To: design team
Subject: kick-off, electric linear actuator

Builders of farm, construction and road machines want to replace single hydraulic cylinders on hatches, chutes and mower decks, and so drop the pump and hoses. We will offer them a 12 V electric linear actuator, 30,000 a year.

**Work**
- Stroke 300 mm, as the existing linkages need.
- Push and pull 9 kN, full stroke in 40 s or less, on a 12 V circuit that gives 20 A continuously behind a 40 A fuse.
- Hold 16 kN either way with the power off.
- Stop by itself at both ends and at overload.
- Move by hand tool when the supply is dead.
- Run up to 10% of the time at full load; last 15,000 full cycles.

**Fit**
- Forks with 12 mm pins, cheeks 26 mm apart at the rear and 31 mm at the front. Fork ends have a 13 mm radius round the pin, with 15 mm free behind it.
- The forks must take no twist about the stroke.
- Pin centres 540 mm at most when retracted. Body no more than 85 mm wide and 160 mm high.
- Mass 8.5 kg at most.
- Some customers clip their own 4 mm round magnetic switches on the outside.

**Surroundings**
- Mud, washing and rain: IP67 at rest, -25 to 70 °C.
- A torn supply or command cable must be replaceable in the field without opening the drive itself.

**Money and works**
- Factory cost 140 euros at most.
- We make small electric drives. Tooling money is 400,000 euros, and the line has ten fitters on one shift, which gives about half an hour of hand work per unit.

# The design

**What 9 kN and 16 kN ask for**

I size for 10 kN moving and 18 kN at rest, at least a tenth over the brief. Both loads act along the line between the pins, and either may push or pull. The drive must also lower a load that helps it, and hold that load with no current.

**A screw that the 20 A circuit can feed**

A trapezoidal screw holds its load by friction, which is tempting. But 9 kN at 7.5 mm/s is 68 W. With a screw efficiency of 0.35, gears at 0.9 and a motor at 0.74, the input is about 290 W, or 24 A. A ball screw at 0.9 needs about 110 W, or 9 A. I choose a bought 16 x 5 ball screw and accept that it runs back under load, so it needs a brake.

**Motor beside the screw**

A motor in line with the screw would be simplest. It is 105 mm long with its tail, and the pin centres would grow from 489 to about 594 mm, over the limit. So the motor lies above the tube, parallel to it, with the gears behind it and the control board between motor and tube. The housing becomes L-shaped, 77 mm wide and 143.5 mm high.

At 4,000 rpm, 40 s for the stroke allows 44:1 to the screw at most; I aim at about 33:1 to leave some slack. Two stages would need nearly 6:1 each; with 12 teeth of module 1.5, the last wheel would be over 100 mm across. Three stages of 40/11, 39/13 and 36/12 give 32.7:1, and the largest wheel is 56 mm.

**Keeping thrust out of the castings**

Thrust runs from the front pin through rod, ball nut, screw, cross pin and thrust hub into a steel cup that is one piece with the rear eye. Push presses on the cup's floor, and pull on a retainer screwed into its mouth. The housing, tube and gears carry none of it, so the housing can be a thin casting.

The screw is weakest where the 5 mm cross pin passes its 12 mm journal: 18,000 N / 54 mm² = 330 MPa, before the hole's notch effect. The journal's hardness isn't set yet; its strength there, and its fatigue over 15,000 cycles at 9 kN, must be worked out before release. The pin sees 18,000 / 39 = 460 MPa in double shear, so it is a hardened dowel.

**A brake that the load applies**

A magnetic brake on the motor could be small, but every tooth and key behind it would hold the parked load. I put the brake in the thrust path instead. The load presses a hardened hub on a bronze friction disc, and a wrap spring joins that hub to the screw only when the load tries to drive.

- At 10 kN the screw is driven back with 10,000 x 5 x 0.9 / 2π = 7.2 N m.
- The disc works at a mean radius of 12.1 mm. At a friction of 0.08 it gives 9.7 N m, 1.35 times the need; at 0.12 it gives 14.5 N m.
- The spring has about 10.5 coils on each 36 mm hub and a preload of 0.39 N m. At a friction of 0.06 it grips with 0.39 x (e^(2π x 10.5 x 0.06) - 1) = 20 N m, against 13 N m at 18 kN.

A second hub and disc do the same for pull. Between them, two needle bearings let the screw turn freely when the motor drives against the load.

**Twist, guidance and end stops**

The nut would turn the rod, and the forks may take no twist. An acetal guide on the nut's flats is keyed in the tube, and flats on the cup bear on cheeks in the rear cover, so the torque closes inside the body. A ring on the nut runs on four rails, and a bronze bush guides the rod in the front cap.

Magnets in the guide open a reed switch at each end of the stroke. They also work the customers' switches in two outside grooves, which is one reason for an aluminium tube. A polyurethane buffer on the screw's tip begins 2 mm beyond each end.

**Processes that serve the cost**

- Housing, rear cover and front cap are zinc die castings. Aluminium would be lighter, but it wears the moulds sooner, and the mass limit leaves room for zinc. They ask for draft, cored bosses and stock on the machined seats.
- The tube is extruded in 6063-T6. Screw ports, rails, sensor ducts and switch grooves come from the die, so only length, threads and dowel holes are machined.
- First wheel and output gear are sintered with their hubs and bore profiles. The other gears are hobbed from case-hardening steel. Friction discs and rod bush are sintered in bronze.
- The adapters, hubs and retainer are turned, and the eyes' ends then milled round. The stainless rod is drawn tube, crimped on its eye.
- The bracket is stamped, the gaskets are die cut, and lid, plug, nut guide and tip guide are moulded.
- Both brake hubs are alike, as are both discs and both tube gaskets, which saves tools.

Ball screw, motor, bearings, brake spring wire, seals, sensors and moulded cables are bought.

**Water and cables**

Cover, tube and cap seat metal to metal, so each 1 mm gasket is squeezed to 0.8 mm however hard the screws are pulled. Each cable has a moulded plug with an O-ring in a pocket under a sliding lid, and one screw and washer hold both plugs.

**Building it in half an hour**

1. Wire board, sensors and motor on the bracket, and try them on the bench.
2. Lower this drive into the housing, slide the tube up over the sensors, screw it on and glue the sensors in their ducts.
3. Stack gear, retainer and brake on the screw, and close the cup with a pin spanner through the output gear.
4. Put the first gear shaft in the bracket, fit the screw and the second gear shaft to the rear cover, and close the cover on the housing.
5. Add nut guide, rod and cap. Turn the front eye parallel to the rear one and crimp it.
6. Plug in the cables and slide on the lid.

**Check against the brief**

- Stroke: met, 300 mm between the sensors' switching points.
- Thrust: to be tested. The motor has the torque, as 10 kN needs 8.8 N m at the screw, about 0.30 N m at a motor rated for 0.38; journal, crimp and buckling are open, as under holding.
- Time: met at 12 V, 30 s at 4,000 rpm.
- Current: met when running, 18 A at the motor's rated 216 W; the starting peak is to be tested.
- Holding 16 kN: to be tested. Cross pin and brake hold by calculation, the brake only with a friction above about 0.06, which isn't proved; the journal at its cross hole, the crimp, whose groove bears 18,000 / 101 = 178 MPa at 18 kN, and the screw's buckling under a push at full stroke are open.
- Stopping at the ends and at overload: to be tested, the latter once the model has a current trip.
- Hand drive: met, but slow. A 6 mm socket takes 540 turns for the full stroke.
- Duty: the motor is rated for 15%; the case temperature is to be tested.
- Life: to be tested. At 9 kN the screw's 13.5 kN rating gives (13.5 / 9)³ = 3.4 million turns, or 28,000 cycles, but the journal's cross hole, brake lining and motor brushes are open.
- Forks: met, with up to about 80° of swing at the front. The eyes are 25.4 and 30.2 mm with 12.2 mm holes, and reach 13.4 and 10.9 mm beyond the pins. Square ends would touch a fork's bottom, 15 mm behind the pin, at about 8° of swing at the rear and 19° at the front. So both are round across the pin, over the eye's full width. The rear end stays within 13.9 mm of its pin and clears at any swing; the front one reaches 14.8 mm toward the fork's bottom at 80°. The nearest point to a fork end is the end of the rear neck's thread, about 14.3 mm from the pin.
- No twist on the forks: not met yet. The torque closes inside the body, but the nut guide first turns about 1° each way in its play, and 12 mm pins can tilt only about 0.9° in both eyes' holes together. So the guide's play must be cut.
- Pin centres: met, 489 mm.
- Body: met, 77 x 143.5 mm.
- Mass: met, 7.7 kg with cables and grease.
- Customers' switches: reach met, hold to be tested. The housing's recess is 33 mm wide over the tube's ridge, and clears a 4 mm switch by 0.5 mm at its side along the whole of both 4.2 mm grooves. These end 14 mm behind the middle of the retracted magnets. A recess close round the ridge would block their rear, and a switch couldn't catch roughly the first 115 mm of the stroke. Whether a switch slid back under the housing stays put there, out of a screwdriver's reach, must still be tried.
- IP67 and -25 to 70 °C: to be tested.
- Cable change: met, lid and one screw.
- Cost and tooling: not costed. Castings, extrusion, sintered gears and repeated pieces serve them.
- Hand work: to be timed.

Two weak spots I can't accept:

- The brake needs its friction kept in a window. Well below 0.08 it loses its margin, and above about 0.15 the motor would be overloaded when lowering. Below about 0.06 a parked load would sink on whoever is under it. So before release the lining must measure 0.08 to 0.12, new and worn, from -25 °C up to the heat of lowering full loads at 70 °C, or be replaced by one that does.
- The gear key relies on the current trip, which isn't drawn yet. A full stall of 1.6 N m would put 52 N m on it, over 500 MPa on its side. Either the trip is shown to act in time, or key and keyway must be enlarged to carry the stall.

Weak spots I accept:

- At full stroke, ring and bush span only 54 mm, so the fitter must avoid side load.
- The cap cannot come off over the crimped eye, which is 30.2 mm against a 30.05 mm bush.

The model that follows doesn't have a proved brake lining, a current trip or a closer nut guide yet, and can't be released before it has.

design.py (build123d, millimetres) builds the pieces and their assembly, and ends with product, the parts list, where each made piece names the folder of its shop programs. Its other words: bodies: what moves as one, the first standing still; joins: how the copies of a body hold; joints: a tree, each at 0 in the pose drawn; holds_by: the pair that keeps a setting, or hand, or load; stops: copies that meet at the end of a range; couples: gears, screws, belts and cables; order: each copy with the way it comes from, and how far; show: about six seconds of the product at work; stands: false if it is held, hung or bolted down; mounted: what a wall, door or bench holds; carries: the load of its use; yearly: how many are made in a year; spec: the ratings, loads, sizes and flows of such a product; harnesses: wires and cables with their ends, holds and runs, cut to length. Part 1 of 3:

FILE: design.py
"""Electric linear actuator, 12 V, 10 kN, 300 mm stroke.

Stations along x count from the housing's rear joint, heights from the screw's axis.
Round pieces are drawn along their own z, which points to the rear when they are fitted.
"""
import math
from functools import cache

from build123d import *


# Ratings and common sizes
STROKE, LEAD = 300, 5
VOLTS, AMPS = 12, 18
OVERRUN, BUFFER_TRAVEL = 2, 2.2  # from each end sensor to the buffer, and on until the buffer fills the rod's bore
THRUST, STATIC_LOAD = 10000, 18000
AXIS_Z = 32
DRAFT, DEEP_DRAFT, WALL = 1, 0.55, 3  # of the castings
SLOPE = math.tan(math.radians(DRAFT))
GASKET, SEAM = 1, 0.8  # gaskets and thin sealing rings, free and squeezed
LEAD_IN = 0.5  # at bores that take a seal or a bush

# Housing and rear cover
HALF_W, FLANK_LEAN, TOP, BOTTOM = 38, 1, 107.5, -29
CROWN, BOTTOM_CROWN = 4, 3
CORNER_R, EDGE = 16, 2
NOSE_X, CREASE_Z, NOSE_LEAN, CHIN_LEAN = -169, 44, 14, 4
STEP_X, STEP_R = -38, 7  # the face that takes the tube
BAND, BAND_DEPTH = 19, 3.5  # the bevel that runs along the tube
CHANNEL_Y, CHANNEL_Z, CHANNEL_R, CHANNEL_WALL, CABLE_D = 27, 107.9, 3.7, 1.3, 7.2  # 2 x 2.5 mm2 thin-wall cores of 2.8 in a PUR sheath
NIBS, NIB, NIB_R = (-120, -97, -37, -14), 0.6, 1.2  # ribs on each channel's inner wall, which grip the sheath
BACK_X, BACK_TOP_X, BACK_CROWN, SEAT_X = 47, 38.5, 1.5, 50
COVER_SCREWS = [(30, 95.5, 36, 50), (32, 23.5, 45, 60)]  # y, z, seat and length
BOSS_R, RECESS_R, M6_DEPTH, PORT_DEPTH = 5, 6.5, 18, 105  # bosses and threads
DOWELS, DOWEL_D, DOWEL_L = [(-34, -4), (34, -4)], 3, 12
COVER_LANDS, GASKET_RIM = [(-20, 15.5), (31.5, 101)], 2.2  # from and to, in z
PLUG_SEAT_X, PLUG_RECESS_D, PLUG_HEAD_D, PLUG_THREAD, PLUG_L = 39, 27, 24.5, 16, 9

# Nose lid and the cable pocket behind it
LID_Z, LID_HALF_W, LID_FLARE, LID_R, LID_WALL, LID_GAP = 53.5, 26.5, 2.5, 10, 2, 0.3
NOTCH_L, NOTCH_W = 9, 6
POCKET_X, LEDGE_Z, LEDGE, DIVE_Z, DIVE_L = -144, 58, 4.5, 94, 11
CABLE_BEND, DECK_R = 29, 10  # the cables' centre line as they dive under the lid, and the corners that they pass there
TONGUE_X, TONGUE, TONGUE_Z, GROOVE_Y = -153, 2.5, (77, 94), 30
CATCH_Z, CATCH_DEPTH, CATCH_CUTTER, CATCH_W = 70, 0.9, 12, 3
ARM_T, ARM_H, DETENT, DETENT_RAMP = 1.6, 7, 0.6, 30  # the lid's two spring arms
CATCH_X, CATCH_Y = TONGUE_X + TONGUE / 2, LID_HALF_W + (CATCH_Z - LID_Z) * math.tan(math.radians(LID_FLARE)) + CATCH_DEPTH - CATCH_CUTTER / 2
SOCKETS, SOCKET_D = [(-154, -14), (-154, 14)], 16  # for the power and the command plug
COLLAR_D, COLLAR_H, CLAMP_X, CLAMP_DEPTH = 18, 9, -152.5, 10.2  # one washer holds both plugs' collars down
POWER_HEADER_H, COMMAND_HEADER_H = 14.8, 9.9  # Mega-Fit 2 and Micro-Fit 2 x 2: neither takes the other's plug
POWER_INSERT, COMMAND_INSERT = (9, 12), (9, 9)  # the contact inserts that the plugs are moulded on
BOOT_L, BOOT_LEAN = 11, 18  # each plug's strain relief leans toward its channel
RAMP_X, RAMP_WALL = SOCKETS[0][0] + CABLE_BEND, CHANNEL_WALL + 0.4  # the ramps cut into the channels' floor
VENT_X, VENT_D = -162.1, 5

# Cover tube and front cap
TUBE_L, TUBE_W, TUBE_H, TUBE_R, TUBE_WALL = 327, 57, 49, 3, 2.5
RIDGE_W, RIDGE_Z, CEILING_Z = 27.5, 29, 20.5
SLOT_D, SLOT_Y, SLOT_Z = 4.2, 14, 25  # for 4 mm clip-in cylinder switches
PORT_Y, PORT_Z, PORT_D, PORT_R, M5_DEPTH = 23, 18.2, 4.2, 4.6, 18
PORTS = [(y, z) for y in (-PORT_Y, PORT_Y) for z in (-PORT_Z, PORT_Z)]
RAIL_D, RAIL_W = 40.3, 6  # four rails, on which the guide ring runs
TUBE_DOWEL_Y, TUBE_DOWEL_D, TUBE_DOWEL_L, TUBE_DOWEL_PLAY = 24.5, 4, 16, 0.06  # they line up bracket, housing and tube
TUBE_DOWELS = [(-TUBE_DOWEL_Y, 0), (TUBE_DOWEL_Y, 0)]
LAND_R, LAND_Y, LAND_Z = 4.5, 25, 22  # round the screws at both ends of the tube
REED_D, REED_L, REED_Y, REED_Z, REED_SLIT = 4, 14, 4.5, 24, 1.5  # even flattened, a sleeved lead can't drop through the slit
SADDLE_X, SADDLE_Z, SADDLE_R = STEP_X - 0.6, RIDGE_Z + 0.5, 3.2  # where the leads climb round the housing's wall
CAP_L, CAP_RECESS, CAP_LIP, CAP_MOUTH = 22.5, 2.5, 2, 32.4
SEAL_D, SEAL_L = 38, 5  # groove of a 30 x 38 x 5 double-lip wiper seal
ROD_BUSH_BORE, ROD_BUSH_SEAT, ROD_BUSH_L, ROD_BUSH_PILOT = 30.05, 40, 17.5, 1.5  # its rear end centres the cap in the tube's rails
ROD_BUSH_D, ROD_BUSH_DEPTH = ROD_BUSH_SEAT + 0.08, ROD_BUSH_L - ROD_BUSH_PILOT - SEAM
TUBE_X = STEP_X - SEAM
CAP_X = TUBE_X - TUBE_L - SEAM

# Rod and eyes
PIN_CENTRES, PIN_HOLE = 489, 12.2  # for 12 mm clevis pins, ISO 2341
REAR_EYE_D, REAR_EYE_REACH, REAR_EYE_END = 25.4, 21.6, 13.4
FRONT_EYE_D, FRONT_EYE_REACH, FRONT_EYE_END = 30.2, 8.4, 10.9
ROD_D, ROD_BORE, ROD_THREAD, ROD_THREAD_L = 29.95, 24, 26, 14  # bore and M26 x 1.5 thread
SPIGOT_D, SPIGOT_L, ROD_SEAL_AT, ROD_SEAL_D = 23.7, 17, 11.5, 20.8
SPIGOT_BORE, SPIGOT_DEPTH = 16, 10.5  # room for the stop nut
CRIMP_AT, CRIMP_R, CRIMP_DEPTH, CRIMP_JAWS = 6, 5, 1.6, 8
NECK_D, NUT_AF, NUT_L = 28, 36, 6.5  # M28 x 1.5
NECK_BORE, NECK_SEAL_D, O_RING_GROOVE = NECK_D + 0.06, NECK_D + 3.2, 2.7
REAR_PIN_X = SEAT_X + REAR_EYE_REACH
FRONT_PIN_X = REAR_PIN_X - PIN_CENTRES
ROD_END_X = FRONT_PIN_X + FRONT_EYE_REACH

# Ball screw and nut
SCREW_D, JOURNAL_D, END_D, SHOULDER_X = 16, 12, 10, -21
BALL_NUT_D, BALL_NUT_L, BALL_NUT_NOSE, BALL_NUT_AF, BALL_NUT_RIM, GUIDE_L = 34, 33, 15, 28, 2, 15
GUIDE_PLAY, GUIDE_RIB_Y, SHIM_D, SHIM_L = 0.35, 9.5, 37, 1
RING_D, RING_BORE, RING_L = RAIL_D - 0.25, BALL_NUT_D + 0.04, BALL_NUT_L - BALL_NUT_RIM - GUIDE_L - 0.2
TIP_WASHER_D, TIP_WASHER, BUFFER_L, STOP_THREAD, STOP_THREAD_L = 20, 2, 6, 8, 8  # M8
MAGNET_D, MAGNET_L, MAGNET_Z, REED_REACH = 4, 12, 17.1, 4.5  # a sensor opens this far before the magnets are under it
MAGNETS = [(-GUIDE_RIB_Y, MAGNET_Z), (GUIDE_RIB_Y, MAGNET_Z)]  # each serves an end sensor and an outside slot
KEY_B, KEY_L, KEYWAY_SHAFT, KEYWAY_HUB = 4, 14, 2.5, 1.8  # DIN 6885
BALL_NUT_X = SHOULDER_X - 0.5 - BUFFER_TRAVEL - OVERRUN - BALL_NUT_L
TIP_X = BALL_NUT_X - BALL_NUT_NOSE - STROKE - OVERRUN  # going out, the ball nut meets the buffer's rear washer here
TIP_END_X = ROD_END_X + SPIGOT_L + OVERRUN  # coming in, the front adapter meets its front washer here
TIP_GUIDE_L = TIP_X - TIP_END_X - 2 * TIP_WASHER - BUFFER_L
THREAD_L, ROD_L = SHOULDER_X - TIP_X, BALL_NUT_X - SHIM_L - ROD_END_X
MAGNET_X = BALL_NUT_X + MAGNET_L / 2
REEDS = {"retracted": (MAGNET_X + REED_REACH, -REED_Y), "extended": (MAGNET_X - STROKE - REED_REACH, REED_Y)}  # set over a gauge magnet, from the housing's joint, then glued

# Thrust bearings and load brake in the rear adapter's cup
CUP_D, CUP_BORE, CUP_THREAD, CUP_PILOT, CUP_AF, CUP_BEVEL, CUP_FLOOR_X, CUP_FLOOR = 49, 41, 45, 43, 45, 3.5, 38.5, 5
DRUM_D, DRUM_L, HUB_GAP, HUB_BORE, HUB_NOSE, END_FLOAT = 36, 9.2, 0.2, 12.02, 3.5, 0.25
NEEDLE_BORE, NEEDLE_D, NEEDLE_L = 17, 30, 4  # AXK 1730 between two AS 1730 washers
HUB_NOSE_D, HUB_PIN_D, HUB_PIN_L, HUB_PIN_HOLE = NEEDLE_BORE - 0.04, 5, 32, 4.98
DISC_D, DISC_BORE, DISC_L, PEG_R, PEG_D, PEG_L = 40, 13, 2, 10.5, 4, 1.5  # a wet lining: oil-filled and greased, friction 0.08 to 0.12, 12 MPa at full thrust
WIRE_W, WIRE_H, COILS, COIL_PITCH, SPRING_GRIP = 0.8, 2, 33, 0.81, 2.4  # flat wire on edge; 10.5 coils on a brake hub grip with 20 N m at a friction of 0.06
SPRING_L = COILS * COIL_PITCH + WIRE_W
PEG_HOLE, PEG_HOLE_L = PEG_D + 0.3, PEG_L + 0.5
RETAINER_L, RETAINER_THREAD_L, CUP_THREAD_L, CLIP_ROOM_D, CLIP_ROOM_L = 7.5, 5, 5.7, 20, 1.2
RETAINER_BUSH_L, TAIL_BUSH_L, SCREW_BUSH_WALL = 6, 8, 1
SPANNER_R, SPANNER_PIN = 16, 4  # a pin spanner reaches the retainer through the output gear
THRUST_HUB_X = CUP_FLOOR_X - DISC_L - 2 * DRUM_L - HUB_GAP
STACK_X = THRUST_HUB_X - HUB_GAP - DRUM_L - END_FLOAT - DISC_L  # the retainer seats on a shoulder here
CUP_X, CUP_SEAT_X = STACK_X - RETAINER_L, CUP_FLOOR_X + CUP_FLOOR

# Gear train, 32.7 to 1: module, teeth and profile shift
MOTOR_PINION, FIRST_WHEEL = (1, 11, 0.2), (1, 40, -0.2)
SECOND_PINION, SECOND_WHEEL = (1, 13, 0.25), (1, 39, -0.25)
THIRD_PINION, OUTPUT_WHEEL = (1.5, 12, 0.25), (1.5, 36, -0.25)
BACKLASH = 0.06
FIRST_X, FIRST_HUB, FIRST_W, SECOND_X, SECOND_W, OUTPUT_X, OUTPUT_W = -27.8, 0.8, 5.5, -20.5, 6, -13, 10.5
FIRST_HUB_D, OUTPUT_HUB_D = 14, 22
SHAFT_Y, SHAFT_Z, SHAFT_D, SHAFT_NOSE_D, SHAFT_BODY_D, SHAFT_FLAT, SHAFT_END_X = 11.5, 52, 8, 6, 10.4, 3, 27
OVERRIDE_AF, OVERRIDE_L = 6, 8  # for a 6 mm socket wrench
CLUSTER_NOSE_L, CLUSTER_NECK_D, CLUSTER_BODY_D = 5.2, 9.6, 12
BUSH_X, BUSH_L, FLANGE, RUNNING = 4, 8, 2, 0.04  # the cover's two bushes
THRUST_X = BUSH_X - FLANGE - 0.3  # the rear shoulder of both gear shafts
MOTOR_PINION_BORE, OUTPUT_BORE, SHAFT_NOSE_L = 4.98, 12.02, 3.5
SECOND_BORE, CLUSTER_SEAT = 14, 14.05  # a press fit


def centres(a, b):
    return a[0] * (a[1] + b[1]) / 2


MOTOR_Z = SHAFT_Z + math.sqrt(centres(MOTOR_PINION, FIRST_WHEEL) ** 2 - SHAFT_Y**2)
SHAFT_REACH, CLUSTER_REACH = math.hypot(SHAFT_Y, SHAFT_Z), centres(THIRD_PINION, OUTPUT_WHEEL)
CLUSTER_ANGLE = math.atan2(SHAFT_Z, SHAFT_Y) + math.acos((CLUSTER_REACH**2 + SHAFT_REACH**2 - centres(SECOND_PINION, SECOND_WHEEL) ** 2) / (2 * CLUSTER_REACH * SHAFT_REACH))
CLUSTER_Y, CLUSTER_Z = CLUSTER_REACH * math.cos(CLUSTER_ANGLE), CLUSTER_REACH * math.sin(CLUSTER_ANGLE)

# Motor, bracket and board
MOTOR_D, MOTOR_L, MOTOR_SPIGOT, MOTOR_TAIL_D, MOTOR_TAIL_L, MOTOR_SHAFT_D = 59, 97, 22, 20, 8, 5
MOTOR_SCREWS = [(-16, -8), (16, 8)]  # from the motor's axis
TERMINAL_W, TERMINAL_T, TERMINAL_Y, TERMINAL_Z, TERMINAL_RISE = 6.3, 0.8, (15.5, 25), 6, 5  # DIN 46244 tabs, bent outward: the housing's flanks keep the receptacles on
BRACKET_X, BRACKET_T, BEND_R, TAB_Y, TAB_END_X = -32, 3, 2, (22, 29), -52
BOARD_X, BOARD_L, BOARD_W, BOARD_Z, BOARD_T = -102, 124, 58, 36.5, 1.6
BOARD_SCREWS = [(-46, -25.5), (-46, 25.5)]
PADS = {"power": SOCKETS[0], "command": SOCKETS[1], "motor 1": (-135, -23), "motor 2": (-135, 23), "sensors": (-60, 0)}
POWER_PEG, POWER_PEG_D = (3.48, -5.62), 1.8  # the Mega-Fit header's peg, from the middle of its pins
TIE_X, TIE_Y, TIE_HOLE = -44, 3.5, 3  # for the 2.5 mm tie round the sensors' leads

# Wiring: free lengths, and the loop in which each cable hangs behind the cover
POWER_MOULDED, COMMAND_MOULDED = 22.9, 30.5  # inside each plug
RAMP_RUN, MOTOR_RUN, TIE_RUN, SADDLE_RUN = 53.3, 39.5, 7.8, 28  # boot to first nib, board to motor, plug to tie, tie to the near sensor
LIPS_X, LOOP_RUN, STRIPPED = 10, 290, 40  # from the lips of the cover's channels, for 0.3 m of free cable
LOOP = [(32, -1, 107), (64, -7, 98), (90, -13, 78), (103, -14, 47), (101, -7, 15), (88, 11, -10), (72, 36, -23), (58, 65, -28), (53, 97, -28)]  # y from its channel
LOOP_SPREAD = 0.1
SIGNAL_AMPS = 0.001

LOW = (Align.CENTER, Align.CENTER, Align.MIN)
HIGH = (Align.CENTER, Align.CENTER, Align.MAX)
FORWARD = Plane((0, 0, 0), x_dir=(0, -1, 0), z_dir=(-1, 0, 0))


def tan(degrees):
    return math.tan(math.radians(degrees))


def across(x):
    """The cross-section plane at station x: its axes are y and z."""
    return Plane.YZ.offset(x)


def cone(x0, x1, y, z, r, draft=DRAFT):
    """A boss or core from x0 to x1, of radius r at x0, that grows by the draft."""
    return Solid.make_cone(r, r + abs(x1 - x0) * tan(draft), abs(x1 - x0), Plane((x0, y, z), z_dir=(x1 - x0, 0, 0)))


def bore(x0, x1, y, z, d):
    return Solid.make_cylinder(d / 2, abs(x1 - x0), Plane((x0, y, z), z_dir=(x1 - x0, 0, 0)))


def turned(*points):
    """A solid of revolution about z through (diameter, z) points."""
    with BuildPart() as body:
        with BuildSketch(Plane.XZ):
            with BuildLine():
                Polyline([(d / 2, z) for d, z in points], close=True)
            make_face()
        revolve(axis=Axis.Z)
    return body.part


def ring(inside, outside, length):
    return turned((inside, 0), (outside, 0), (outside, length), (inside, length))


def lead_in(d):
    """A 30 degree lead-in at the mouth of a bore, which lies at z = 0 and opens upward."""
    return Cone(d / 2, d / 2 + LEAD_IN, LEAD_IN / tan(30), align=HIGH, mode=Mode.PRIVATE)


def head_seal_seat(x, way, y, z, d):
    """The recess for an O-ring under the head of a screw of diameter d, whose hole leads inside."""
    return cone(x - way * SEAM, x + way, y, z, d / 2 + 1.2, 3)


# ---------------------------------------------------------------- housing, cover and lid

def housing_flank(crown):
    """Side view of the housing: crown is 0 at the flanks and 1 in the middle."""
    top, bottom, nose = TOP + CROWN * crown, BOTTOM - BOTTOM_CROWN * crown, NOSE_X - CROWN * crown
    brow_x = nose + (top + nose * SLOPE - CREASE_Z) * tan(NOSE_LEAN)
    chin_x = nose + (CREASE_Z - bottom) * tan(CHIN_LEAN)
    with BuildSketch() as flank:
        Polygon((10, bottom - 10 * SLOPE), (10, top + 10 * SLOPE), (brow_x, top + brow_x * SLOPE), (nose, CREASE_Z), (chin_x, bottom - chin_x * SLOPE), align=None)
        fillet(flank.vertices().sort_by(Axis.Y)[-2], CORNER_R)
    return flank.sketch


def cover_flank(crown):
    top, bottom, back = TOP + CROWN * crown, BOTTOM - BOTTOM_CROWN * crown, BACK_CROWN * crown
    high, low = (BACK_TOP_X + back, top - BACK_TOP_X * SLOPE), (BACK_X + back, bottom + BACK_X * SLOPE)
    with BuildSketch() as flank:
        with BuildLine():
            Polyline(high, (-10, top + 10 * SLOPE), (-10, bottom - 10 * SLOPE), low)
            ThreePointArc(low, (BACK_X + back, 0), high)
        make_face()
        fillet(flank.vertices().sort_by(Axis.X)[2:], CORNER_R)
    return flank.sketch


def flank_plane(reach, inset):
    """The flank that faces -y: drafted towards x = reach, and leaning in at the top."""
    draft = math.copysign(SLOPE, reach)
    return Plane((0, inset - HALF_W, 0), x_dir=(1, draft, 0), z_dir=(draft, -1, tan(FLANK_LEAN)))


@cache
def barrel(flank, reach, inset=0):
    """The crowned body over a side view, from the joint towards x = reach."""
    near = flank_plane(reach, inset)
    with BuildPart() as body:
        for y, crown in ((-HALF_W - 1, 0), (0, 1), (HALF_W + 1, 0)):
            with BuildSketch(Plane.XZ.offset(y)):
                add(flank(crown))
                if inset:
                    offset(amount=-inset, kind=Kind.INTERSECTION)
        loft()
        for side in (near, Plane(-near.origin, z_dir=(near.z_dir.X, -near.z_dir.Y, near.z_dir.Z)), Plane((0, 0, 0), z_dir=(-reach, 0, 0))):
            split(bisect_by=side, keep=Keep.BOTTOM)
        sides = body.faces().filter_by(GeomType.PLANE).sort_by(Axis.Y)
        chamfer([e for side in (sides[0], sides[-1]) for e in side.edges() if abs(e.center().X) > 0.1], EDGE - inset / 2)
    return body.part


def flank_bevels(inset=0):
    """What the bevel along the tube takes off both flanks."""
    flank = flank_plane(NOSE_X, inset)
    with BuildPart() as bevels:
        for depth in (-0.25, 1.25):
            grow = BAND * (1 - depth)
            with BuildSketch(flank.offset(-depth * BAND_DEPTH)) as band:
                with Locations((STEP_X + grow, TUBE_H / 2 + 0.5 + grow)):
                    Rectangle(200 + grow, 80 + grow, align=Align.MAX)
                fillet(band.vertices().sort_by(lambda v: v.X + v.Y)[-1], STEP_R + grow)
        loft()
        mirror(about=Plane.XZ)
    return bevels.part


def channels(reach, grow=0):
    """The two cable channels as drawn along x, whose floors follow the top from the joint to x = reach."""
    widen = abs(reach) * tan(DEEP_DRAFT)
    with BuildPart() as both:
        for x, z, r in ((-math.copysign(1, reach), CHANNEL_Z, CHANNEL_R), (reach, CHANNEL_Z - abs(reach) * SLOPE + widen, CHANNEL_R + widen)):
            with BuildSketch(across(x)):
                with Locations(Location((CHANNEL_Y, z), 90)):
                    Circle(r + grow)
        loft()
        mirror(about=Plane.XZ)
    return both.part


def channel_z(x):
    return CHANNEL_Z - abs(x) * SLOPE


def cable_ways():
    """The housing's channels, drawn upward: each has four nibs, and ends in a ramp down to the pocket."""
    start = Plane((1, CHANNEL_Y, CHANNEL_Z + SLOPE), x_dir=(0, 1, 0), z_dir=(1, 0, SLOPE))
    inner = CHANNEL_Y - CHANNEL_R
    with BuildPart() as dive:
        with BuildSketch(Plane.XY.offset(DIVE_Z)):
            with Locations((POCKET_X + DIVE_L, inner - DECK_R)):
                Rectangle(DIVE_L + 1, DECK_R + 2 * CHANNEL_R - 0.2, align=(Align.MAX, Align.MIN))
        extrude(amount=20, taper=-2)
        with Locations((POCKET_X + DECK_R - 0.8, inner - DECK_R, DIVE_Z)):
            Cone(DECK_R + 0.2, DECK_R - 0.5, 20, align=LOW, mode=Mode.SUBTRACT)
    with BuildPart() as ways:
        with BuildSketch(start):
            with BuildLine():
                floor = CenterArc((0, 0), CHANNEL_R, 182, 176)
                Polyline(floor @ 0, floor @ 0 - 7 * (floor % 0), floor @ 1 + 7 * (floor % 1), floor @ 1)
            make_face()
        with BuildLine(Plane.XZ.offset(-CHANNEL_Y)):
            Line((1, CHANNEL_Z + SLOPE), (RAMP_X, channel_z(RAMP_X)))
            JernArc((RAMP_X, channel_z(RAMP_X)), (-1, -SLOPE), CABLE_BEND, 20)
        sweep()
        add(dive.part)
        with Locations(*[(x, inner + NIB - NIB_R, channel_z(x)) for x in NIBS]):
            Cone(NIB_R + 0.15, NIB_R - 0.15, 2 * CHANNEL_R, mode=Mode.SUBTRACT)
        mirror(about=Plane.XZ)
    return ways.part


def joint_bosses():
    """y, z and radius of the bosses that stand inside the wall at the joint."""
    return [(side * y, z, BOSS_R) for y, z, _, _ in COVER_SCREWS for side in (-1, 1)] + [(y, z, DOWEL_D - 0.1) for y, z in DOWELS]


def screw_ports():
    """The upper screws' bosses run the housing's whole length, so they are cored from the side."""
    y, z, *_ = COVER_SCREWS[0]
    with BuildPart() as ports:
        with BuildSketch(across(0)):
            with Locations((y, z)):
                Polygon((1, 0.6), (-4.8, 0.6), (-4.8, -2), (-2, -4.8), (11, -4.8), (11, 20), (-3, 20), (-3, 9.5), (1, 6.5), align=None)
        extrude(amount=NOSE_X, dir=(1, 0, 0), taper=-DEEP_DRAFT)
        add(cone(0, -PORT_DEPTH, y, z, 2.4, -DEEP_DRAFT), mode=Mode.SUBTRACT)
        mirror(about=Plane.XZ)
    return ports.part


def over_tube(grow=0):
    """The room that the housing leaves for the tube and for switches in its outside slots."""
    shoulder, ridge = TUBE_H / 2 + 0.4 + grow, RIDGE_Z + 0.4 + grow
    with BuildPart() as room:
        with BuildSketch(across(STEP_X + grow)):
            with Locations((0, shoulder)):
                Rectangle(4 * HALF_W, 3 * TUBE_H, align=(Align.CENTER, Align.MAX))
                Rectangle(2 * (SLOT_Y + SLOT_D / 2 + 0.4 + grow), 2 * (ridge - shoulder))
        extrude(amount=NOSE_X, taper=-DRAFT)
    return room.part


def lid_outline(gap=0):
    high = TOP + 10
    with BuildSketch() as outline:
        foot, head = LID_HALF_W - gap, LID_HALF_W - gap + (high - LID_Z) * tan(LID_FLARE)
        Polygon((-foot, LID_Z + gap), (foot, LID_Z + gap), (head, high), (-head, high), align=None)
        fillet(outline.vertices().group_by(Axis.Y)[0], LID_R - gap)
    return outline.sketch


def cable_pocket(grow=0):
    """The pocket under the lid, open to the top and the front."""
    with BuildPart() as pocket:
        with BuildSketch(across(NOSE_X - 10)):
            add(lid_outline(-grow))
        extrude(amount=50)
        floor = Plane((POCKET_X + grow - 0.5, 0, LEDGE_Z), z_dir=(-1, 0, tan(0.6)))
        split(bisect_by=floor)
    return pocket.part


def tube_inside(play=0):
    with BuildSketch() as inside:
        with Locations((0, CEILING_Z - play)):
            Rectangle(TUBE_W - 2 * (TUBE_WALL + play), CEILING_Z + TUBE_H / 2 - TUBE_WALL - 2 * play, align=(Align.CENTER, Align.MAX))
        with GridLocations(2 * PORT_Y + 6, 2 * PORT_Z + 6, 2, 2):  # the corners hold the screw ports
            RectangleRounded(2 * (PORT_R + play) + 6, 2 * (PORT_R + play) + 6, PORT_R + play, mode=Mode.SUBTRACT)
        fillet([v for v in inside.vertices() if abs(v.X) > PORT_Y + 0.1 or abs(v.Y) > PORT_Z + 0.1], 1)
        with BuildSketch(mode=Mode.SUBTRACT):  # rails
            with PolarLocations(0, 2, angular_range=180):
                Rectangle(TUBE_W, RAIL_W + 2 * play)
            Circle(RAIL_D / 2 - play, mode=Mode.SUBTRACT)
    return inside.sketch


def nut_opening():
    """The way through the housing's front wall and the bracket for the guide ring and the sensors."""
    with BuildSketch() as opening:
        Circle(RAIL_D / 2 + 0.6)
        with Locations((0, REED_Z - 5.5)):
            RectangleRounded(2 * REED_Y + REED_D + 1, 16, 2)
    return opening.sketch


def lands(x, way):
    """Pads round the four screws, on which the tube sits metal to metal inside its gasket."""
    with BuildPart() as pads:
        with BuildSketch(across(x)):
            with Locations(*PORTS):
                Circle(LAND_R)
                Circle(3, mode=Mode.SUBTRACT)
            Rectangle(2 * LAND_Y, 2 * LAND_Z, mode=Mode.INTERSECT)
        extrude(amount=way * SEAM, taper=3)
    return pads.part


@cache
def housing_room(wall=WALL):
    with BuildPart() as room:
        add(barrel(housing_flank, NOSE_X - 10, wall))
        add(flank_bevels(wall), mode=Mode.SUBTRACT)
        add(over_tube(wall), mode=Mode.SUBTRACT)
        with BuildSketch(across(POCKET_X + wall)):  # round the cable pocket and its grooves
            add(lid_outline(-wall / 2))
            with Locations((0, CATCH_Z - CATCH_W / 2 - wall)):
                Rectangle(3 * HALF_W, TOP, align=(Align.CENTER, Align.MIN))
        extrude(amount=-40, taper=-DEEP_DRAFT, mode=Mode.SUBTRACT)
        with BuildSketch(across(SOCKETS[0][0] - SOCKET_D / 2 + wall)):  # the power header's way in under the ledge
            with Locations((SOCKETS[0][1] - 1, LEDGE_Z - LEDGE + WALL - wall)):
                RectangleRounded(SOCKET_D + 1 + 2 * (WALL - wall), 6, 1, align=(Align.CENTER, Align.MAX))
        extrude(amount=20, taper=-DRAFT)
        with BuildSketch(across(POCKET_X + DIVE_L + wall)):  # behind where the cables dive
            with Locations((-CHANNEL_Y - 8, DIVE_Z - wall), (CHANNEL_Y + 8, DIVE_Z - wall)):
                Rectangle(30 + 2 * wall, 30, align=(Align.CENTER, Align.MIN))
        extrude(amount=-DIVE_L - 4, taper=-2, mode=Mode.SUBTRACT)
    return room.part


def housing_casting():
    inner_wall_x = STEP_X + WALL
    with BuildPart() as room:
        add(housing_room())
        add(channels(NOSE_X, RAMP_WALL), mode=Mode.SUBTRACT)
        add(screw_ports(), mode=Mode.SUBTRACT)
        add([cone(0, NOSE_X, y, z, r, DEEP_DRAFT) for y, z, r in joint_bosses() if z < TUBE_H], mode=Mode.SUBTRACT)
        add([cone(BRACKET_X, inner_wall_x - 1, y, z, 5, 3) for y, z in PORTS + TUBE_DOWELS], mode=Mode.SUBTRACT)  # pads under the bracket
        tail_x = BRACKET_X - MOTOR_L - 1
        add(cone(tail_x, POCKET_X + 1, 0, MOTOR_Z, MOTOR_TAIL_D / 2 + 4, 2) - cone(tail_x, POCKET_X + WALL, 0, MOTOR_Z, MOTOR_TAIL_D / 2 + 1.65, -1.5), mode=Mode.SUBTRACT)  # socket for the motor's tail
        with BuildSketch(across(BOARD_X - BOARD_L / 2 + 3)):  # lips that hold the board's front edge
            with Locations((0, BOARD_Z - 2.1), (0, BOARD_Z + BOARD_T + 2.1)):
                Rectangle(40, 3.6)
        extrude(amount=-10.5, taper=-2, mode=Mode.SUBTRACT)
    with BuildPart() as pocket:
        add(cable_pocket())
        with BuildPart(mode=Mode.SUBTRACT):  # the lid's lower edge lies on a land
            add(barrel(housing_flank, NOSE_X - 10, LID_WALL + LID_GAP))
            split(bisect_by=Plane.XY.offset(LEDGE_Z), keep=Keep.BOTTOM)
        with BuildSketch(Plane.XY.offset(TONGUE_Z[0] - 1)):  # grooves for the lid's tongues
            with Locations((TONGUE_X + TONGUE / 2, 0)):
                Rectangle(TONGUE + 0.4, 2 * GROOVE_Y)
        extrude(amount=TOP - LEDGE_Z, taper=-0.6)
        with BuildSketch(Plane.XY.offset(TONGUE_Z[1] + 2)):  # and their mouths
            with Locations((TONGUE_X + TONGUE / 2, 0)):
                Rectangle(TONGUE + 0.4, 2 * GROOVE_Y - 3)
        extrude(amount=12, taper=-10)
        with Locations((CLAMP_X, 0, LEDGE_Z)):  # boss for the plugs' screw
            Cone(4.5, 4.25, COLLAR_H, align=LOW, mode=Mode.SUBTRACT)
    with BuildPart() as housing:
        add(barrel(housing_flank, NOSE_X - 10))
        add(flank_bevels(), mode=Mode.SUBTRACT)
        with BuildPart(mode=Mode.SUBTRACT):
            add(over_tube())
            for side in (-1, 1):  # the flanks run round into the step
                with BuildSketch(Plane.XZ.offset(side * (TUBE_W / 2 + 1))) as corner:
                    with Locations((STEP_X + 1, TUBE_H / 2 + 2)):
                        Rectangle(STEP_R + 1, STEP_R + 1.5, align=Align.MAX)
                    with Locations((STEP_X - STEP_R, TUBE_H / 2 + 0.5 - STEP_R)):
                        Circle(STEP_R + 0.05, mode=Mode.SUBTRACT)
                extrude(amount=side * 12, mode=Mode.SUBTRACT)
        add(cable_ways(), mode=Mode.SUBTRACT)
        add(pocket.part, mode=Mode.SUBTRACT)
        add(room.part, mode=Mode.SUBTRACT)
        with BuildSketch(across(STEP_X)):
            add(nut_opening())
        extrude(amount=BRACKET_X - STEP_X, taper=-2, mode=Mode.SUBTRACT)
        with BuildSketch(Plane.XZ):  # a round saddle for the sensors' leads
            with Locations((SADDLE_X, SADDLE_Z)):
                Rectangle(2 * WALL, 2 * SADDLE_R - 0.2, align=(Align.MIN, Align.CENTER))
                Circle(SADDLE_R, mode=Mode.SUBTRACT)
        extrude(amount=REED_Y + REED_D / 2, both=True, mode=Mode.SUBTRACT)
        add([cone(STEP_X, BRACKET_X, y, z, 2.7, 2) for y, z in PORTS], mode=Mode.SUBTRACT)
        add(lands(STEP_X, -1))
        add([cone(0, inner_wall_x + 1, y, z, 2.4, -1.7) for y, z, _ in joint_bosses() if 0 < z < TUBE_H], mode=Mode.SUBTRACT)
    return housing.part


def make_housing():
    with BuildPart() as housing:
        add(housing_casting())
        add([bore(0, -M6_DEPTH, side * y, z, 6) for y, z, _, _ in COVER_SCREWS for side in (-1, 1)], mode=Mode.SUBTRACT)
        add([bore(-M6_DEPTH, -M6_DEPTH - 4, side * y, z, 5) for y, z, _, _ in COVER_SCREWS for side in (-1, 1)], mode=Mode.SUBTRACT)
        add([bore(0, -DOWEL_L / 2 - 1, y, z, DOWEL_D) for y, z in DOWELS], mode=Mode.SUBTRACT)
        add([bore(BRACKET_X, STEP_X, y, z, TUBE_DOWEL_D) for y, z in TUBE_DOWELS], mode=Mode.SUBTRACT)
        with Locations(*[(x, y, LEDGE_Z) for x, y in SOCKETS]):
            Cylinder(SOCKET_D / 2, LEDGE + 2, align=HIGH, mode=Mode.SUBTRACT)
        add([Pos(x, y, LEDGE_Z) * lead_in(SOCKET_D) for x, y in SOCKETS], mode=Mode.SUBTRACT)
        with Locations((CLAMP_X, 0, LEDGE_Z + COLLAR_H)):
            Cylinder(2.5, CLAMP_DEPTH, align=HIGH, mode=Mode.SUBTRACT)  # M5
            Cylinder(2.1, CLAMP_DEPTH + 1.3, align=HIGH, mode=Mode.SUBTRACT)
        with Locations((VENT_X, 0, LEDGE_Z)):
            Cylinder(VENT_D / 2, LEDGE + 2, align=HIGH, mode=Mode.SUBTRACT)
        with BuildSketch(Plane.XY.offset(CATCH_Z)):  # catches for the lid's detents
            with Locations((CATCH_X, 0)):
                SlotCenterToCenter(2 * CATCH_Y, CATCH_CUTTER, rotation=90)
        extrude(amount=CATCH_W / 2, both=True, mode=Mode.SUBTRACT)
    return housing.part


def cover_recesses():
    """The open corners in which the cover's screw heads sit."""
    with BuildPart() as recesses:
        for y, z, seat, _ in COVER_SCREWS:
            with BuildSketch(across(seat)):
                with Locations((y + 6, z)):
                    SlotCenterToCenter(12, 2 * RECESS_R)
            extrude(amount=15, taper=-4)
        y, z, seat, _ = COVER_SCREWS[0]
        add(head_seal_seat(seat, 1, y, z, 6))
        mirror(about=Plane.XZ)
    return recesses.part


def gear_rib(y, z):
    """A rib that braces the third pinion's boss against the boss at y and z."""
    dy, dz = y - CLUSTER_Y, z - CLUSTER_Z
    with BuildPart() as rib:
        with BuildSketch(across(BUSH_X + 1)):
            with Locations(Location((CLUSTER_Y, CLUSTER_Z), math.degrees(math.atan2(dz, dy)))):
                Rectangle(math.hypot(dy, dz), 2.2, align=(Align.MIN, Align.CENTER))
        extrude(amount=SEAT_X - BUSH_X, taper=-0.7)
    return rib.part


def cover_casting(stock=0):
    """With stock on the seats of the bushes, the cup and the nut."""
    with BuildPart() as room:
        add(barrel(cover_flank, SEAT_X + 5, WALL))
        add(channels(SEAT_X, CHANNEL_WALL), mode=Mode.SUBTRACT)
        add([cone(0, SEAT_X, y, z, r, DEEP_DRAFT) for y, z, r in joint_bosses()], mode=Mode.SUBTRACT)
        add([cone(seat - WALL, SEAT_X, side * y, z, RECESS_R + 2.5, 4) for y, z, seat, _ in COVER_SCREWS for side in (-1, 1)], mode=Mode.SUBTRACT)
        add(cone(BUSH_X - stock, SEAT_X, CLUSTER_Y, CLUSTER_Z, SHAFT_D / 2 + FLANGE + 2.5), mode=Mode.SUBTRACT)
        add(cone(BUSH_X - stock, SEAT_X, SHAFT_Y, SHAFT_Z, PLUG_THREAD / 2 + 1.3), mode=Mode.SUBTRACT)
        y, z, *_ = COVER_SCREWS[1]
        add([gear_rib(-y, z), gear_rib(y, z), gear_rib(SHAFT_Y, SHAFT_Z)], mode=Mode.SUBTRACT)
        add(cone(PLUG_SEAT_X - 4, SEAT_X, SHAFT_Y, SHAFT_Z, PLUG_RECESS_D / 2 + WALL, 3), mode=Mode.SUBTRACT)
        add(cone(CUP_SEAT_X - stock, SEAT_X, 0, 0, CUP_D / 2 - CUP_BEVEL, 3), mode=Mode.SUBTRACT)
        with BuildSketch(across(CUP_FLOOR_X + 1)):  # cheeks that take the brake's torque
            with GridLocations(CUP_AF + 0.7 + 4, 1, 2, 1):
                Rectangle(4, 24)
        extrude(amount=8, taper=-2, mode=Mode.SUBTRACT)
    with BuildPart() as cover:
        add(barrel(cover_flank, SEAT_X + 5))
        add(cone(SEAT_X + stock, BACK_X - 2, 0, 0, NUT_AF / 2 + 3, 10))
        add(room.part, mode=Mode.SUBTRACT)
        add(channels(SEAT_X), mode=Mode.SUBTRACT)
        add(cover_recesses(), mode=Mode.SUBTRACT)
        add([cone(seat, 0, side * y, z, 3.2, DEEP_DRAFT) for y, z, seat, _ in COVER_SCREWS for side in (-1, 1)], mode=Mode.SUBTRACT)
        add([cone(BUSH_X - stock, x, y, z, SHAFT_D / 2 + FLANGE - 0.4, -1) for x, y, z in ((PLUG_SEAT_X + 2, CLUSTER_Y, CLUSTER_Z), (BUSH_X + BUSH_L, SHAFT_Y, SHAFT_Z))], mode=Mode.SUBTRACT)
        add([cone(CUP_SEAT_X - stock, x, 0, 0, d / 2 - 0.3, -1) for d, x in ((NECK_BORE, SEAT_X + stock), (NECK_SEAL_D, CUP_SEAT_X + O_RING_GROOVE))], mode=Mode.SUBTRACT)
        add([  # the override's chamber, O-ring seat and recess
            cone(PLUG_SEAT_X, BUSH_X + BUSH_L, SHAFT_Y, SHAFT_Z, PLUG_THREAD / 2 - 1, -1.5), cone(PLUG_SEAT_X - 1.6, PLUG_SEAT_X, SHAFT_Y, SHAFT_Z, PLUG_THREAD / 2 + 2.6, 3),
            cone(PLUG_SEAT_X, SEAT_X, SHAFT_Y, SHAFT_Z, PLUG_RECESS_D / 2 - 0.5, 3)], mode=Mode.SUBTRACT)
    return cover.part


def cover_lands(grow=0):
    """Inside these outlines the cover bears on the housing metal to metal; the gasket lies round them."""
    with BuildSketch() as outlines:
        for low, high in COVER_LANDS:
            with Locations((0, low - grow)):
                Trapezoid(2 * (HALF_W - GASKET_RIM + grow - low * tan(FLANK_LEAN)), high - low + 2 * grow, 90 - FLANK_LEAN, align=(Align.CENTER, Align.MIN))
    return outlines.sketch


def make_rear_cover():
    with BuildPart() as cover:
        add(cover_casting())
        with BuildSketch(across(0)):  # rebate for the gasket
            Rectangle(3 * HALF_W, 3 * TOP)
            add(cover_lands(), mode=Mode.SUBTRACT)
        extrude(amount=SEAM, mode=Mode.SUBTRACT)
        add([bore(0, DOWEL_L / 2 + 2, y, z, DOWEL_D + RUNNING) for y, z in DOWELS], mode=Mode.SUBTRACT)
        add([bore(CUP_SEAT_X, SEAT_X, 0, 0, NECK_BORE), bore(CUP_SEAT_X, CUP_SEAT_X + O_RING_GROOVE, 0, 0, NECK_SEAL_D)], mode=Mode.SUBTRACT)
        add(bore(BUSH_X, BUSH_X + BUSH_L + 2, CLUSTER_Y, CLUSTER_Z, SHAFT_D + 2 * FLANGE), mode=Mode.SUBTRACT)
        add([bore(BUSH_X, PLUG_SEAT_X, SHAFT_Y, SHAFT_Z, SHAFT_D + 2 * FLANGE), bore(PLUG_SEAT_X, PLUG_SEAT_X - PLUG_L - 7, SHAFT_Y, SHAFT_Z, PLUG_THREAD - 1.5),
             bore(PLUG_SEAT_X, PLUG_SEAT_X - PLUG_L - 3, SHAFT_Y, SHAFT_Z, PLUG_THREAD)], mode=Mode.SUBTRACT)  # M16 x 1.5
    return cover.part


def lid_fins():
    """On each side of the lid: a wall with the tongue that runs in the housing, and under it a spring arm with its detent."""
    side = Plane((0, LID_HALF_W - LID_GAP, LID_Z), x_dir=(0, 1, -tan(LID_FLARE)), z_dir=(1, 0, 0))
    low, high, catch = (z - LID_Z for z in (*TONGUE_Z, CATCH_Z))
    tip = LID_GAP + DETENT
    foot = 0.3 + tip / tan(DETENT_RAMP)
    with BuildPart() as tongue:
        with BuildSketch(across(TONGUE_X)):
            with Locations((GROOVE_Y - LID_GAP, sum(TONGUE_Z) / 2)):
                Rectangle(2.7, high - low - 1, align=(Align.MAX, Align.CENTER))
        extrude(amount=TONGUE)
        chamfer(tongue.faces().sort_by(Axis.X)[0].edges().sort_by(Axis.Z)[0], 1.5)
    with BuildPart() as fins:
        for middle, height, thickness in (((low + high) / 2, high - low, LID_WALL - 0.2), (catch, ARM_H, ARM_T)):
            for x, draft in ((TONGUE_X + TONGUE, 0), (NOSE_X, 0.4)):
                with BuildSketch(side.offset(x)):
                    with Locations((0.2 - draft / 2, middle)):
                        Rectangle(thickness + draft / 2, height + 2 * draft, align=(Align.MAX, Align.CENTER))
            loft()
        add(tongue.part)
        with BuildSketch(side.offset(TONGUE_X)):
            Polygon((0, catch - foot), (tip, catch - 0.3), (tip, catch + 0.3), (0, catch + foot), align=None)
        extrude(amount=TONGUE)
        mirror(about=Plane.XZ)
    return fins.part

def lid_notch():
    """The notch in the lid's top edge."""
    with BuildPart() as notch:
        with BuildSketch(Plane.XY.offset(TOP - 10)):
            with Locations((POCKET_X, 0)):
                SlotOverall(2 * NOTCH_L, NOTCH_W)
        extrude(amount=50)
    return notch.part


def make_nose_lid():
    face = Plane((NOSE_X - CROWN, 0, CREASE_Z), x_dir=(0, -1, 0), z_dir=(-1, 0, tan(NOSE_LEAN)))
    with BuildPart() as lid:
        add(barrel(housing_flank, NOSE_X - 10))
        add(barrel(housing_flank, NOSE_X - 10, LID_WALL), mode=Mode.SUBTRACT)
        add(cable_pocket(-LID_GAP), mode=Mode.INTERSECT)
        add(lid_fins() & barrel(housing_flank, NOSE_X - 10, LID_WALL / 2))
        with BuildSketch(face.offset(-1)):  # grip ribs and arrow
            with Locations((0, 20.5)):
                with GridLocations(1, 4.3, 1, 3):
                    Rectangle(19, 3)
            with Locations((0, 27.6)):
                Polygon((-13, 0), (13, 0), (0, 7), align=None)
        extrude(amount=1.9, taper=18)
        with BuildSketch(across(NOSE_X - 10)):  # pry notch
            with Locations((0, LID_Z)):
                RectangleRounded(10, 6.4, 2)
        extrude(amount=20, mode=Mode.SUBTRACT)
        add(lid_notch(), mode=Mode.SUBTRACT)
    return lid.part


def make_override_plug():
    with BuildPart() as plug:
        add(turned((0, 3), (PLUG_HEAD_D - 5, 3), (PLUG_HEAD_D, 2), (PLUG_HEAD_D, 0), (PLUG_THREAD, 0), (PLUG_THREAD, 1 - PLUG_L),
                   (PLUG_THREAD - 2, -PLUG_L), (11, -PLUG_L), (10.5, -1), (0, -1)))
        with BuildSketch(Plane.XY.offset(3)):
            SlotOverall(9, 1.8)
            SlotOverall(9, 1.8, rotation=90)
        extrude(amount=-2.2, taper=3, mode=Mode.SUBTRACT)
    return plug.part


def joint_outline(inset):
    with BuildSketch() as outline:
        top, bottom = TOP - inset, BOTTOM + inset
        with BuildLine():
            ThreePointArc((-HALF_W - 1, top), (0, top + CROWN), (HALF_W + 1, top))
            ThreePointArc((-HALF_W - 1, bottom), (0, bottom - BOTTOM_CROWN), (HALF_W + 1, bottom))
            for side in (-1, 1):
                Line((side * (HALF_W + 1), top), (side * (HALF_W + 1), bottom))
        make_face()
        with Locations((0, -TOP)):
            Trapezoid(2 * (HALF_W - inset + TOP * tan(FLANK_LEAN)), 3 * TOP, 90 - FLANK_LEAN, align=(Align.CENTER, Align.MIN), mode=Mode.INTERSECT)
        chamfer(outline.vertices(), EDGE)
    return outline.sketch


def make_cover_gasket():
    with BuildPart() as gasket:
        with BuildSketch(mode=Mode.PRIVATE) as window:
            add(joint_outline(WALL + 0.3))
            for y, z, r in joint_bosses() + [(y, CHANNEL_Z, CHANNEL_R + CHANNEL_WALL) for y in (-CHANNEL_Y, CHANNEL_Y)]:
                with Locations((y, z)):
                    Circle(r + 1.8, mode=Mode.SUBTRACT)
        with BuildSketch():
            add(joint_outline(0))
            add(window.faces().sort_by(SortBy.AREA)[-1], mode=Mode.SUBTRACT)
            with Locations((-CHANNEL_Y, CHANNEL_Z), (CHANNEL_Y, CHANNEL_Z)):
                Circle(CHANNEL_R, mode=Mode.SUBTRACT)
            with Locations(*[(side * y, z) for y, z, _, _ in COVER_SCREWS for side in (-1, 1)]):
                Circle(3.2, mode=Mode.SUBTRACT)
            add(cover_lands(0.15), mode=Mode.SUBTRACT)
        extrude(amount=GASKET)
    return gasket.part


# ---------------------------------------------------------------- tube and front cap

def tube_outside(slots=True):
    with BuildSketch() as outside:
        RectangleRounded(TUBE_W, TUBE_H, TUBE_R)
        RectangleRounded(RIDGE_W, RIDGE_Z, 0.8, align=(Align.CENTER, Align.MIN))
        if slots:
            with Locations((-SLOT_Y, SLOT_Z), (SLOT_Y, SLOT_Z)):
                Circle(SLOT_D / 2, mode=Mode.SUBTRACT)
    return outside.sketch


def tube_section():
    with BuildSketch() as section:
        add(tube_outside())
        add(tube_inside(), mode=Mode.SUBTRACT)
        for y, z in PORTS:  # screw ports, open towards the axis
            with Locations(Location((y, z), math.degrees(math.atan2(-z, -y)))):
                Circle(PORT_D / 2, mode=Mode.SUBTRACT)
                Polygon((0, 0), (6, -3.2), (6, 3.2), align=None, mode=Mode.SUBTRACT)
        with Locations((-REED_Y, REED_Z), (REED_Y, REED_Z)):  # ducts that hold the end sensors and keep their leads off the nut's guide
            Circle(REED_D / 2 + 0.1, mode=Mode.SUBTRACT)
            Rectangle(REED_SLIT, 5, align=(Align.CENTER, Align.MAX), mode=Mode.SUBTRACT)
    return section.sketch


def make_cover_tube():
    with BuildPart() as tube:
        with BuildSketch(Plane.YZ):
            add(tube_section())
        extrude(amount=-TUBE_L)
        add([bore(x, x + M5_DEPTH, y, z, 5) for y, z in PORTS for x in (-TUBE_L, -M5_DEPTH)], mode=Mode.SUBTRACT)
        add([bore(0, -TUBE_DOWEL_L / 2, y, z, TUBE_DOWEL_D + TUBE_DOWEL_PLAY) for y, z in TUBE_DOWELS], mode=Mode.SUBTRACT)
    return tube.part


def make_tube_gasket():
    with BuildPart() as gasket:
        with BuildSketch():
            add(tube_outside(slots=False))
            add(nut_opening(), mode=Mode.SUBTRACT)
            SlotCenterToCenter(2 * TUBE_DOWEL_Y, TUBE_DOWEL_D, mode=Mode.SUBTRACT)
            with BuildSketch(mode=Mode.SUBTRACT):  # clear of the lands
                with Locations(*PORTS):
                    Circle(LAND_R + 0.3)
                Rectangle(TUBE_W - 2 * TUBE_WALL, 2 * LAND_Z + 0.6, mode=Mode.INTERSECT)
        extrude(amount=GASKET)
    return gasket.part


def cap_casting():
    with BuildPart() as cap:
        with BuildSketch(FORWARD):
            RectangleRounded(TUBE_W, TUBE_H, TUBE_R)
        extrude(amount=CAP_L, taper=0.8)
        with BuildSketch(FORWARD):
            RectangleRounded(RIDGE_W, RIDGE_Z, 0.8, align=(Align.CENTER, Align.MIN))
        extrude(amount=CAP_L, taper=0.8)
        with BuildSketch(across(CAP_RECESS - CAP_L)):  # open corners for the screw heads
            with GridLocations(2 * PORT_Y + 8, 2 * PORT_Z + 8, 2, 2):
                RectangleRounded(18.6, 18.6, 4)
        extrude(amount=-CAP_RECESS, taper=-5, mode=Mode.SUBTRACT)
        with BuildPart(mode=Mode.SUBTRACT):  # cored beside the hub
            with BuildSketch(FORWARD):
                RectangleRounded(TUBE_W - 2 * TUBE_WALL, TUBE_H - 2 * TUBE_WALL, 2)
                RectangleRounded(RIDGE_W - 2 * TUBE_WALL, RIDGE_Z - TUBE_WALL, 2, align=(Align.CENTER, Align.MIN))
                Rectangle(20, TUBE_H, align=(Align.CENTER, Align.MAX), mode=Mode.SUBTRACT)
            extrude(amount=CAP_L - CAP_RECESS - 2, taper=1.5)
            add([cone(0, -CAP_L, 0, 0, ROD_BUSH_SEAT / 2 + 2, 1), *[cone(0, -CAP_L, y, z, PORT_R + 0.6, 1) for y, z in PORTS]], mode=Mode.SUBTRACT)
            add([cone(0, -CAP_L, y, SLOT_Z, SLOT_D, 1) for y in (-SLOT_Y, SLOT_Y)], mode=Mode.SUBTRACT)  # backs the gasket round the tube's slots
        add([cone(CAP_RECESS - CAP_L, 0, y, z, 2.65, 0.8) for y, z in PORTS], mode=Mode.SUBTRACT)
        add([head_seal_seat(CAP_RECESS - CAP_L, -1, y, z, 5) for y, z in PORTS], mode=Mode.SUBTRACT)
        add(lands(0, 1))
        add([cone(x, 0, 0, 0, d / 2 - 0.45, 0.6) for x, d in ((CAP_LIP - CAP_L, SEAL_D), (-ROD_BUSH_DEPTH, ROD_BUSH_SEAT))], mode=Mode.SUBTRACT)
        add(cone(-CAP_L, 0, 0, 0, CAP_MOUTH / 2, 2), mode=Mode.SUBTRACT)
    return cap.part


def make_front_cap():
    with BuildPart() as cap:
        add(cap_casting())
        for mouth, floor, d in ((0, -ROD_BUSH_DEPTH, ROD_BUSH_SEAT), (-ROD_BUSH_DEPTH, CAP_LIP - CAP_L, SEAL_D)):
            add([bore(mouth, floor, 0, 0, d), across(mouth) * lead_in(d)], mode=Mode.SUBTRACT)
    return cap.part


def make_rod_bush():
    return ring(ROD_BUSH_BORE, ROD_BUSH_D, ROD_BUSH_L)


# ---------------------------------------------------------------- rod and eyes

def crimp_bead(play=0):
    """The ring of rod wall that the crimp drives into the front adapter's groove."""
    with BuildPart() as bead:
        Torus(ROD_BORE / 2 + CRIMP_R - CRIMP_DEPTH, CRIMP_R + play)
        Cylinder(ROD_BORE / 2 + 1, 2 * CRIMP_R, mode=Mode.INTERSECT)
    return bead.part


def make_rod(crimped=True):
    thread = ROD_L - ROD_THREAD_L - 3
    with BuildPart() as rod:
        add(turned((ROD_BORE, 1.5), (ROD_BORE + 1, 0), (ROD_D - 1, 0), (ROD_D, 0.5), (ROD_D, ROD_L - 0.5), (ROD_D - 1, ROD_L), (ROD_THREAD, ROD_L), (ROD_THREAD, thread), (ROD_BORE, thread)))
        if crimped:
            with Locations((0, 0, CRIMP_AT)):
                add(crimp_bead())
                with PolarLocations(ROD_D / 2 + CRIMP_R - CRIMP_DEPTH, CRIMP_JAWS, start_angle=180 / CRIMP_JAWS):
                    Cylinder(CRIMP_R, ROD_D, rotation=(90, 0, 0), mode=Mode.SUBTRACT)
    return rod.part


def eye_waste(d, end, way):
    """What is milled off an eye's square end, so that it can swing in its fork; way is 1 or -1, along z."""
    with BuildPart() as waste:
        with Locations((0, 0, end - way * d / 2)):
            Box(2 * d, 2 * d, d, align=LOW if way > 0 else HIGH)
            Cylinder(d / 2 + 0.5, 3 * d, rotation=(0, 90, 0), mode=Mode.SUBTRACT)
    return waste.part


def make_front_adapter():
    end, groove = -FRONT_EYE_REACH - FRONT_EYE_END, ROD_SEAL_AT
    with BuildPart() as adapter:
        add(turned((0, end), (FRONT_EYE_D - 2, end), (FRONT_EYE_D, end + 1), (FRONT_EYE_D, -0.5), (FRONT_EYE_D - 1, 0), (SPIGOT_D, 0), (SPIGOT_D, groove),
                   (ROD_SEAL_D, groove), (ROD_SEAL_D, groove + O_RING_GROOVE), (SPIGOT_D, groove + O_RING_GROOVE), (SPIGOT_D, SPIGOT_L - 1), (SPIGOT_D - 2, SPIGOT_L),
                   (SPIGOT_BORE, SPIGOT_L), (SPIGOT_BORE, SPIGOT_L - SPIGOT_DEPTH), (0, SPIGOT_L - SPIGOT_DEPTH)))
        with Locations((0, 0, CRIMP_AT)):
            add(crimp_bead(), mode=Mode.SUBTRACT)
        with Locations((0, 0, -FRONT_EYE_REACH)):
            Cylinder(PIN_HOLE / 2, 2 * FRONT_EYE_D, rotation=(0, 90, 0), mode=Mode.SUBTRACT)
        add(eye_waste(FRONT_EYE_D, end, -1), mode=Mode.SUBTRACT)
    return adapter.part


def peg_holes():
    """Two holes for a friction disc's pegs, from z = 0 upward."""
    with BuildPart() as holes:
        with PolarLocations(PEG_R, 2, start_angle=90):
            Cylinder(PEG_HOLE / 2, PEG_HOLE_L, align=LOW)
    return holes.part


def make_rear_adapter():
    """Eye, M28 x 1.5 neck and the cup that holds the brake; z = 0 at the cup's rim."""
    floor, seat, neck, pin = (x - CUP_X for x in (CUP_FLOOR_X, CUP_SEAT_X, SEAT_X + NUT_L + 1, REAR_PIN_X))
    end, bush, pilot = pin + REAR_EYE_END, END_D + 2 * SCREW_BUSH_WALL, CUP_PILOT + RUNNING
    with BuildPart() as adapter:
        add(turned((CUP_THREAD, 0), (CUP_D - 1, 0), (CUP_D, 0.5), (CUP_D, seat - CUP_BEVEL), (CUP_D - 2 * CUP_BEVEL, seat), (NECK_D, seat), (NECK_D, neck - 0.8), (REAR_EYE_D, neck),
                   (REAR_EYE_D, end - 1), (REAR_EYE_D - 2, end), (0, end), (0, floor + TAIL_BUSH_L + 2), (bush, floor + TAIL_BUSH_L + 2), (bush, floor),
                   (CUP_BORE, floor), (CUP_BORE, RETAINER_L), (pilot, RETAINER_L), (pilot, CUP_THREAD_L), (CUP_THREAD, CUP_THREAD_L)))
        add(Pos(0, 0, floor) * peg_holes(), mode=Mode.SUBTRACT)
        with Locations((0, 0, floor + 0.5)):
            with GridLocations(CUP_AF + 10, 1, 2, 1):
                Box(10, CUP_D, CUP_FLOOR, align=LOW, mode=Mode.SUBTRACT)
        with Locations((0, 0, pin)):
            Cylinder(PIN_HOLE / 2, CUP_D, rotation=(0, 90, 0), mode=Mode.SUBTRACT)
        add(eye_waste(REAR_EYE_D, end, 1), mode=Mode.SUBTRACT)
    return adapter.part


def hexagon_nut(thread, flats, length):
    with BuildPart() as nut:
        with BuildSketch():
            RegularPolygon(flats / 2, 6, major_radius=False)
        extrude(amount=length)
        add(turned((thread, 0), (flats + 8, 0), (flats + 8, length - 4.5 * tan(30)), (flats - 1, length), (thread, length)), mode=Mode.INTERSECT)
    return nut.part


def make_adapter_nut():
    return hexagon_nut(NECK_D, NUT_AF, NUT_L)
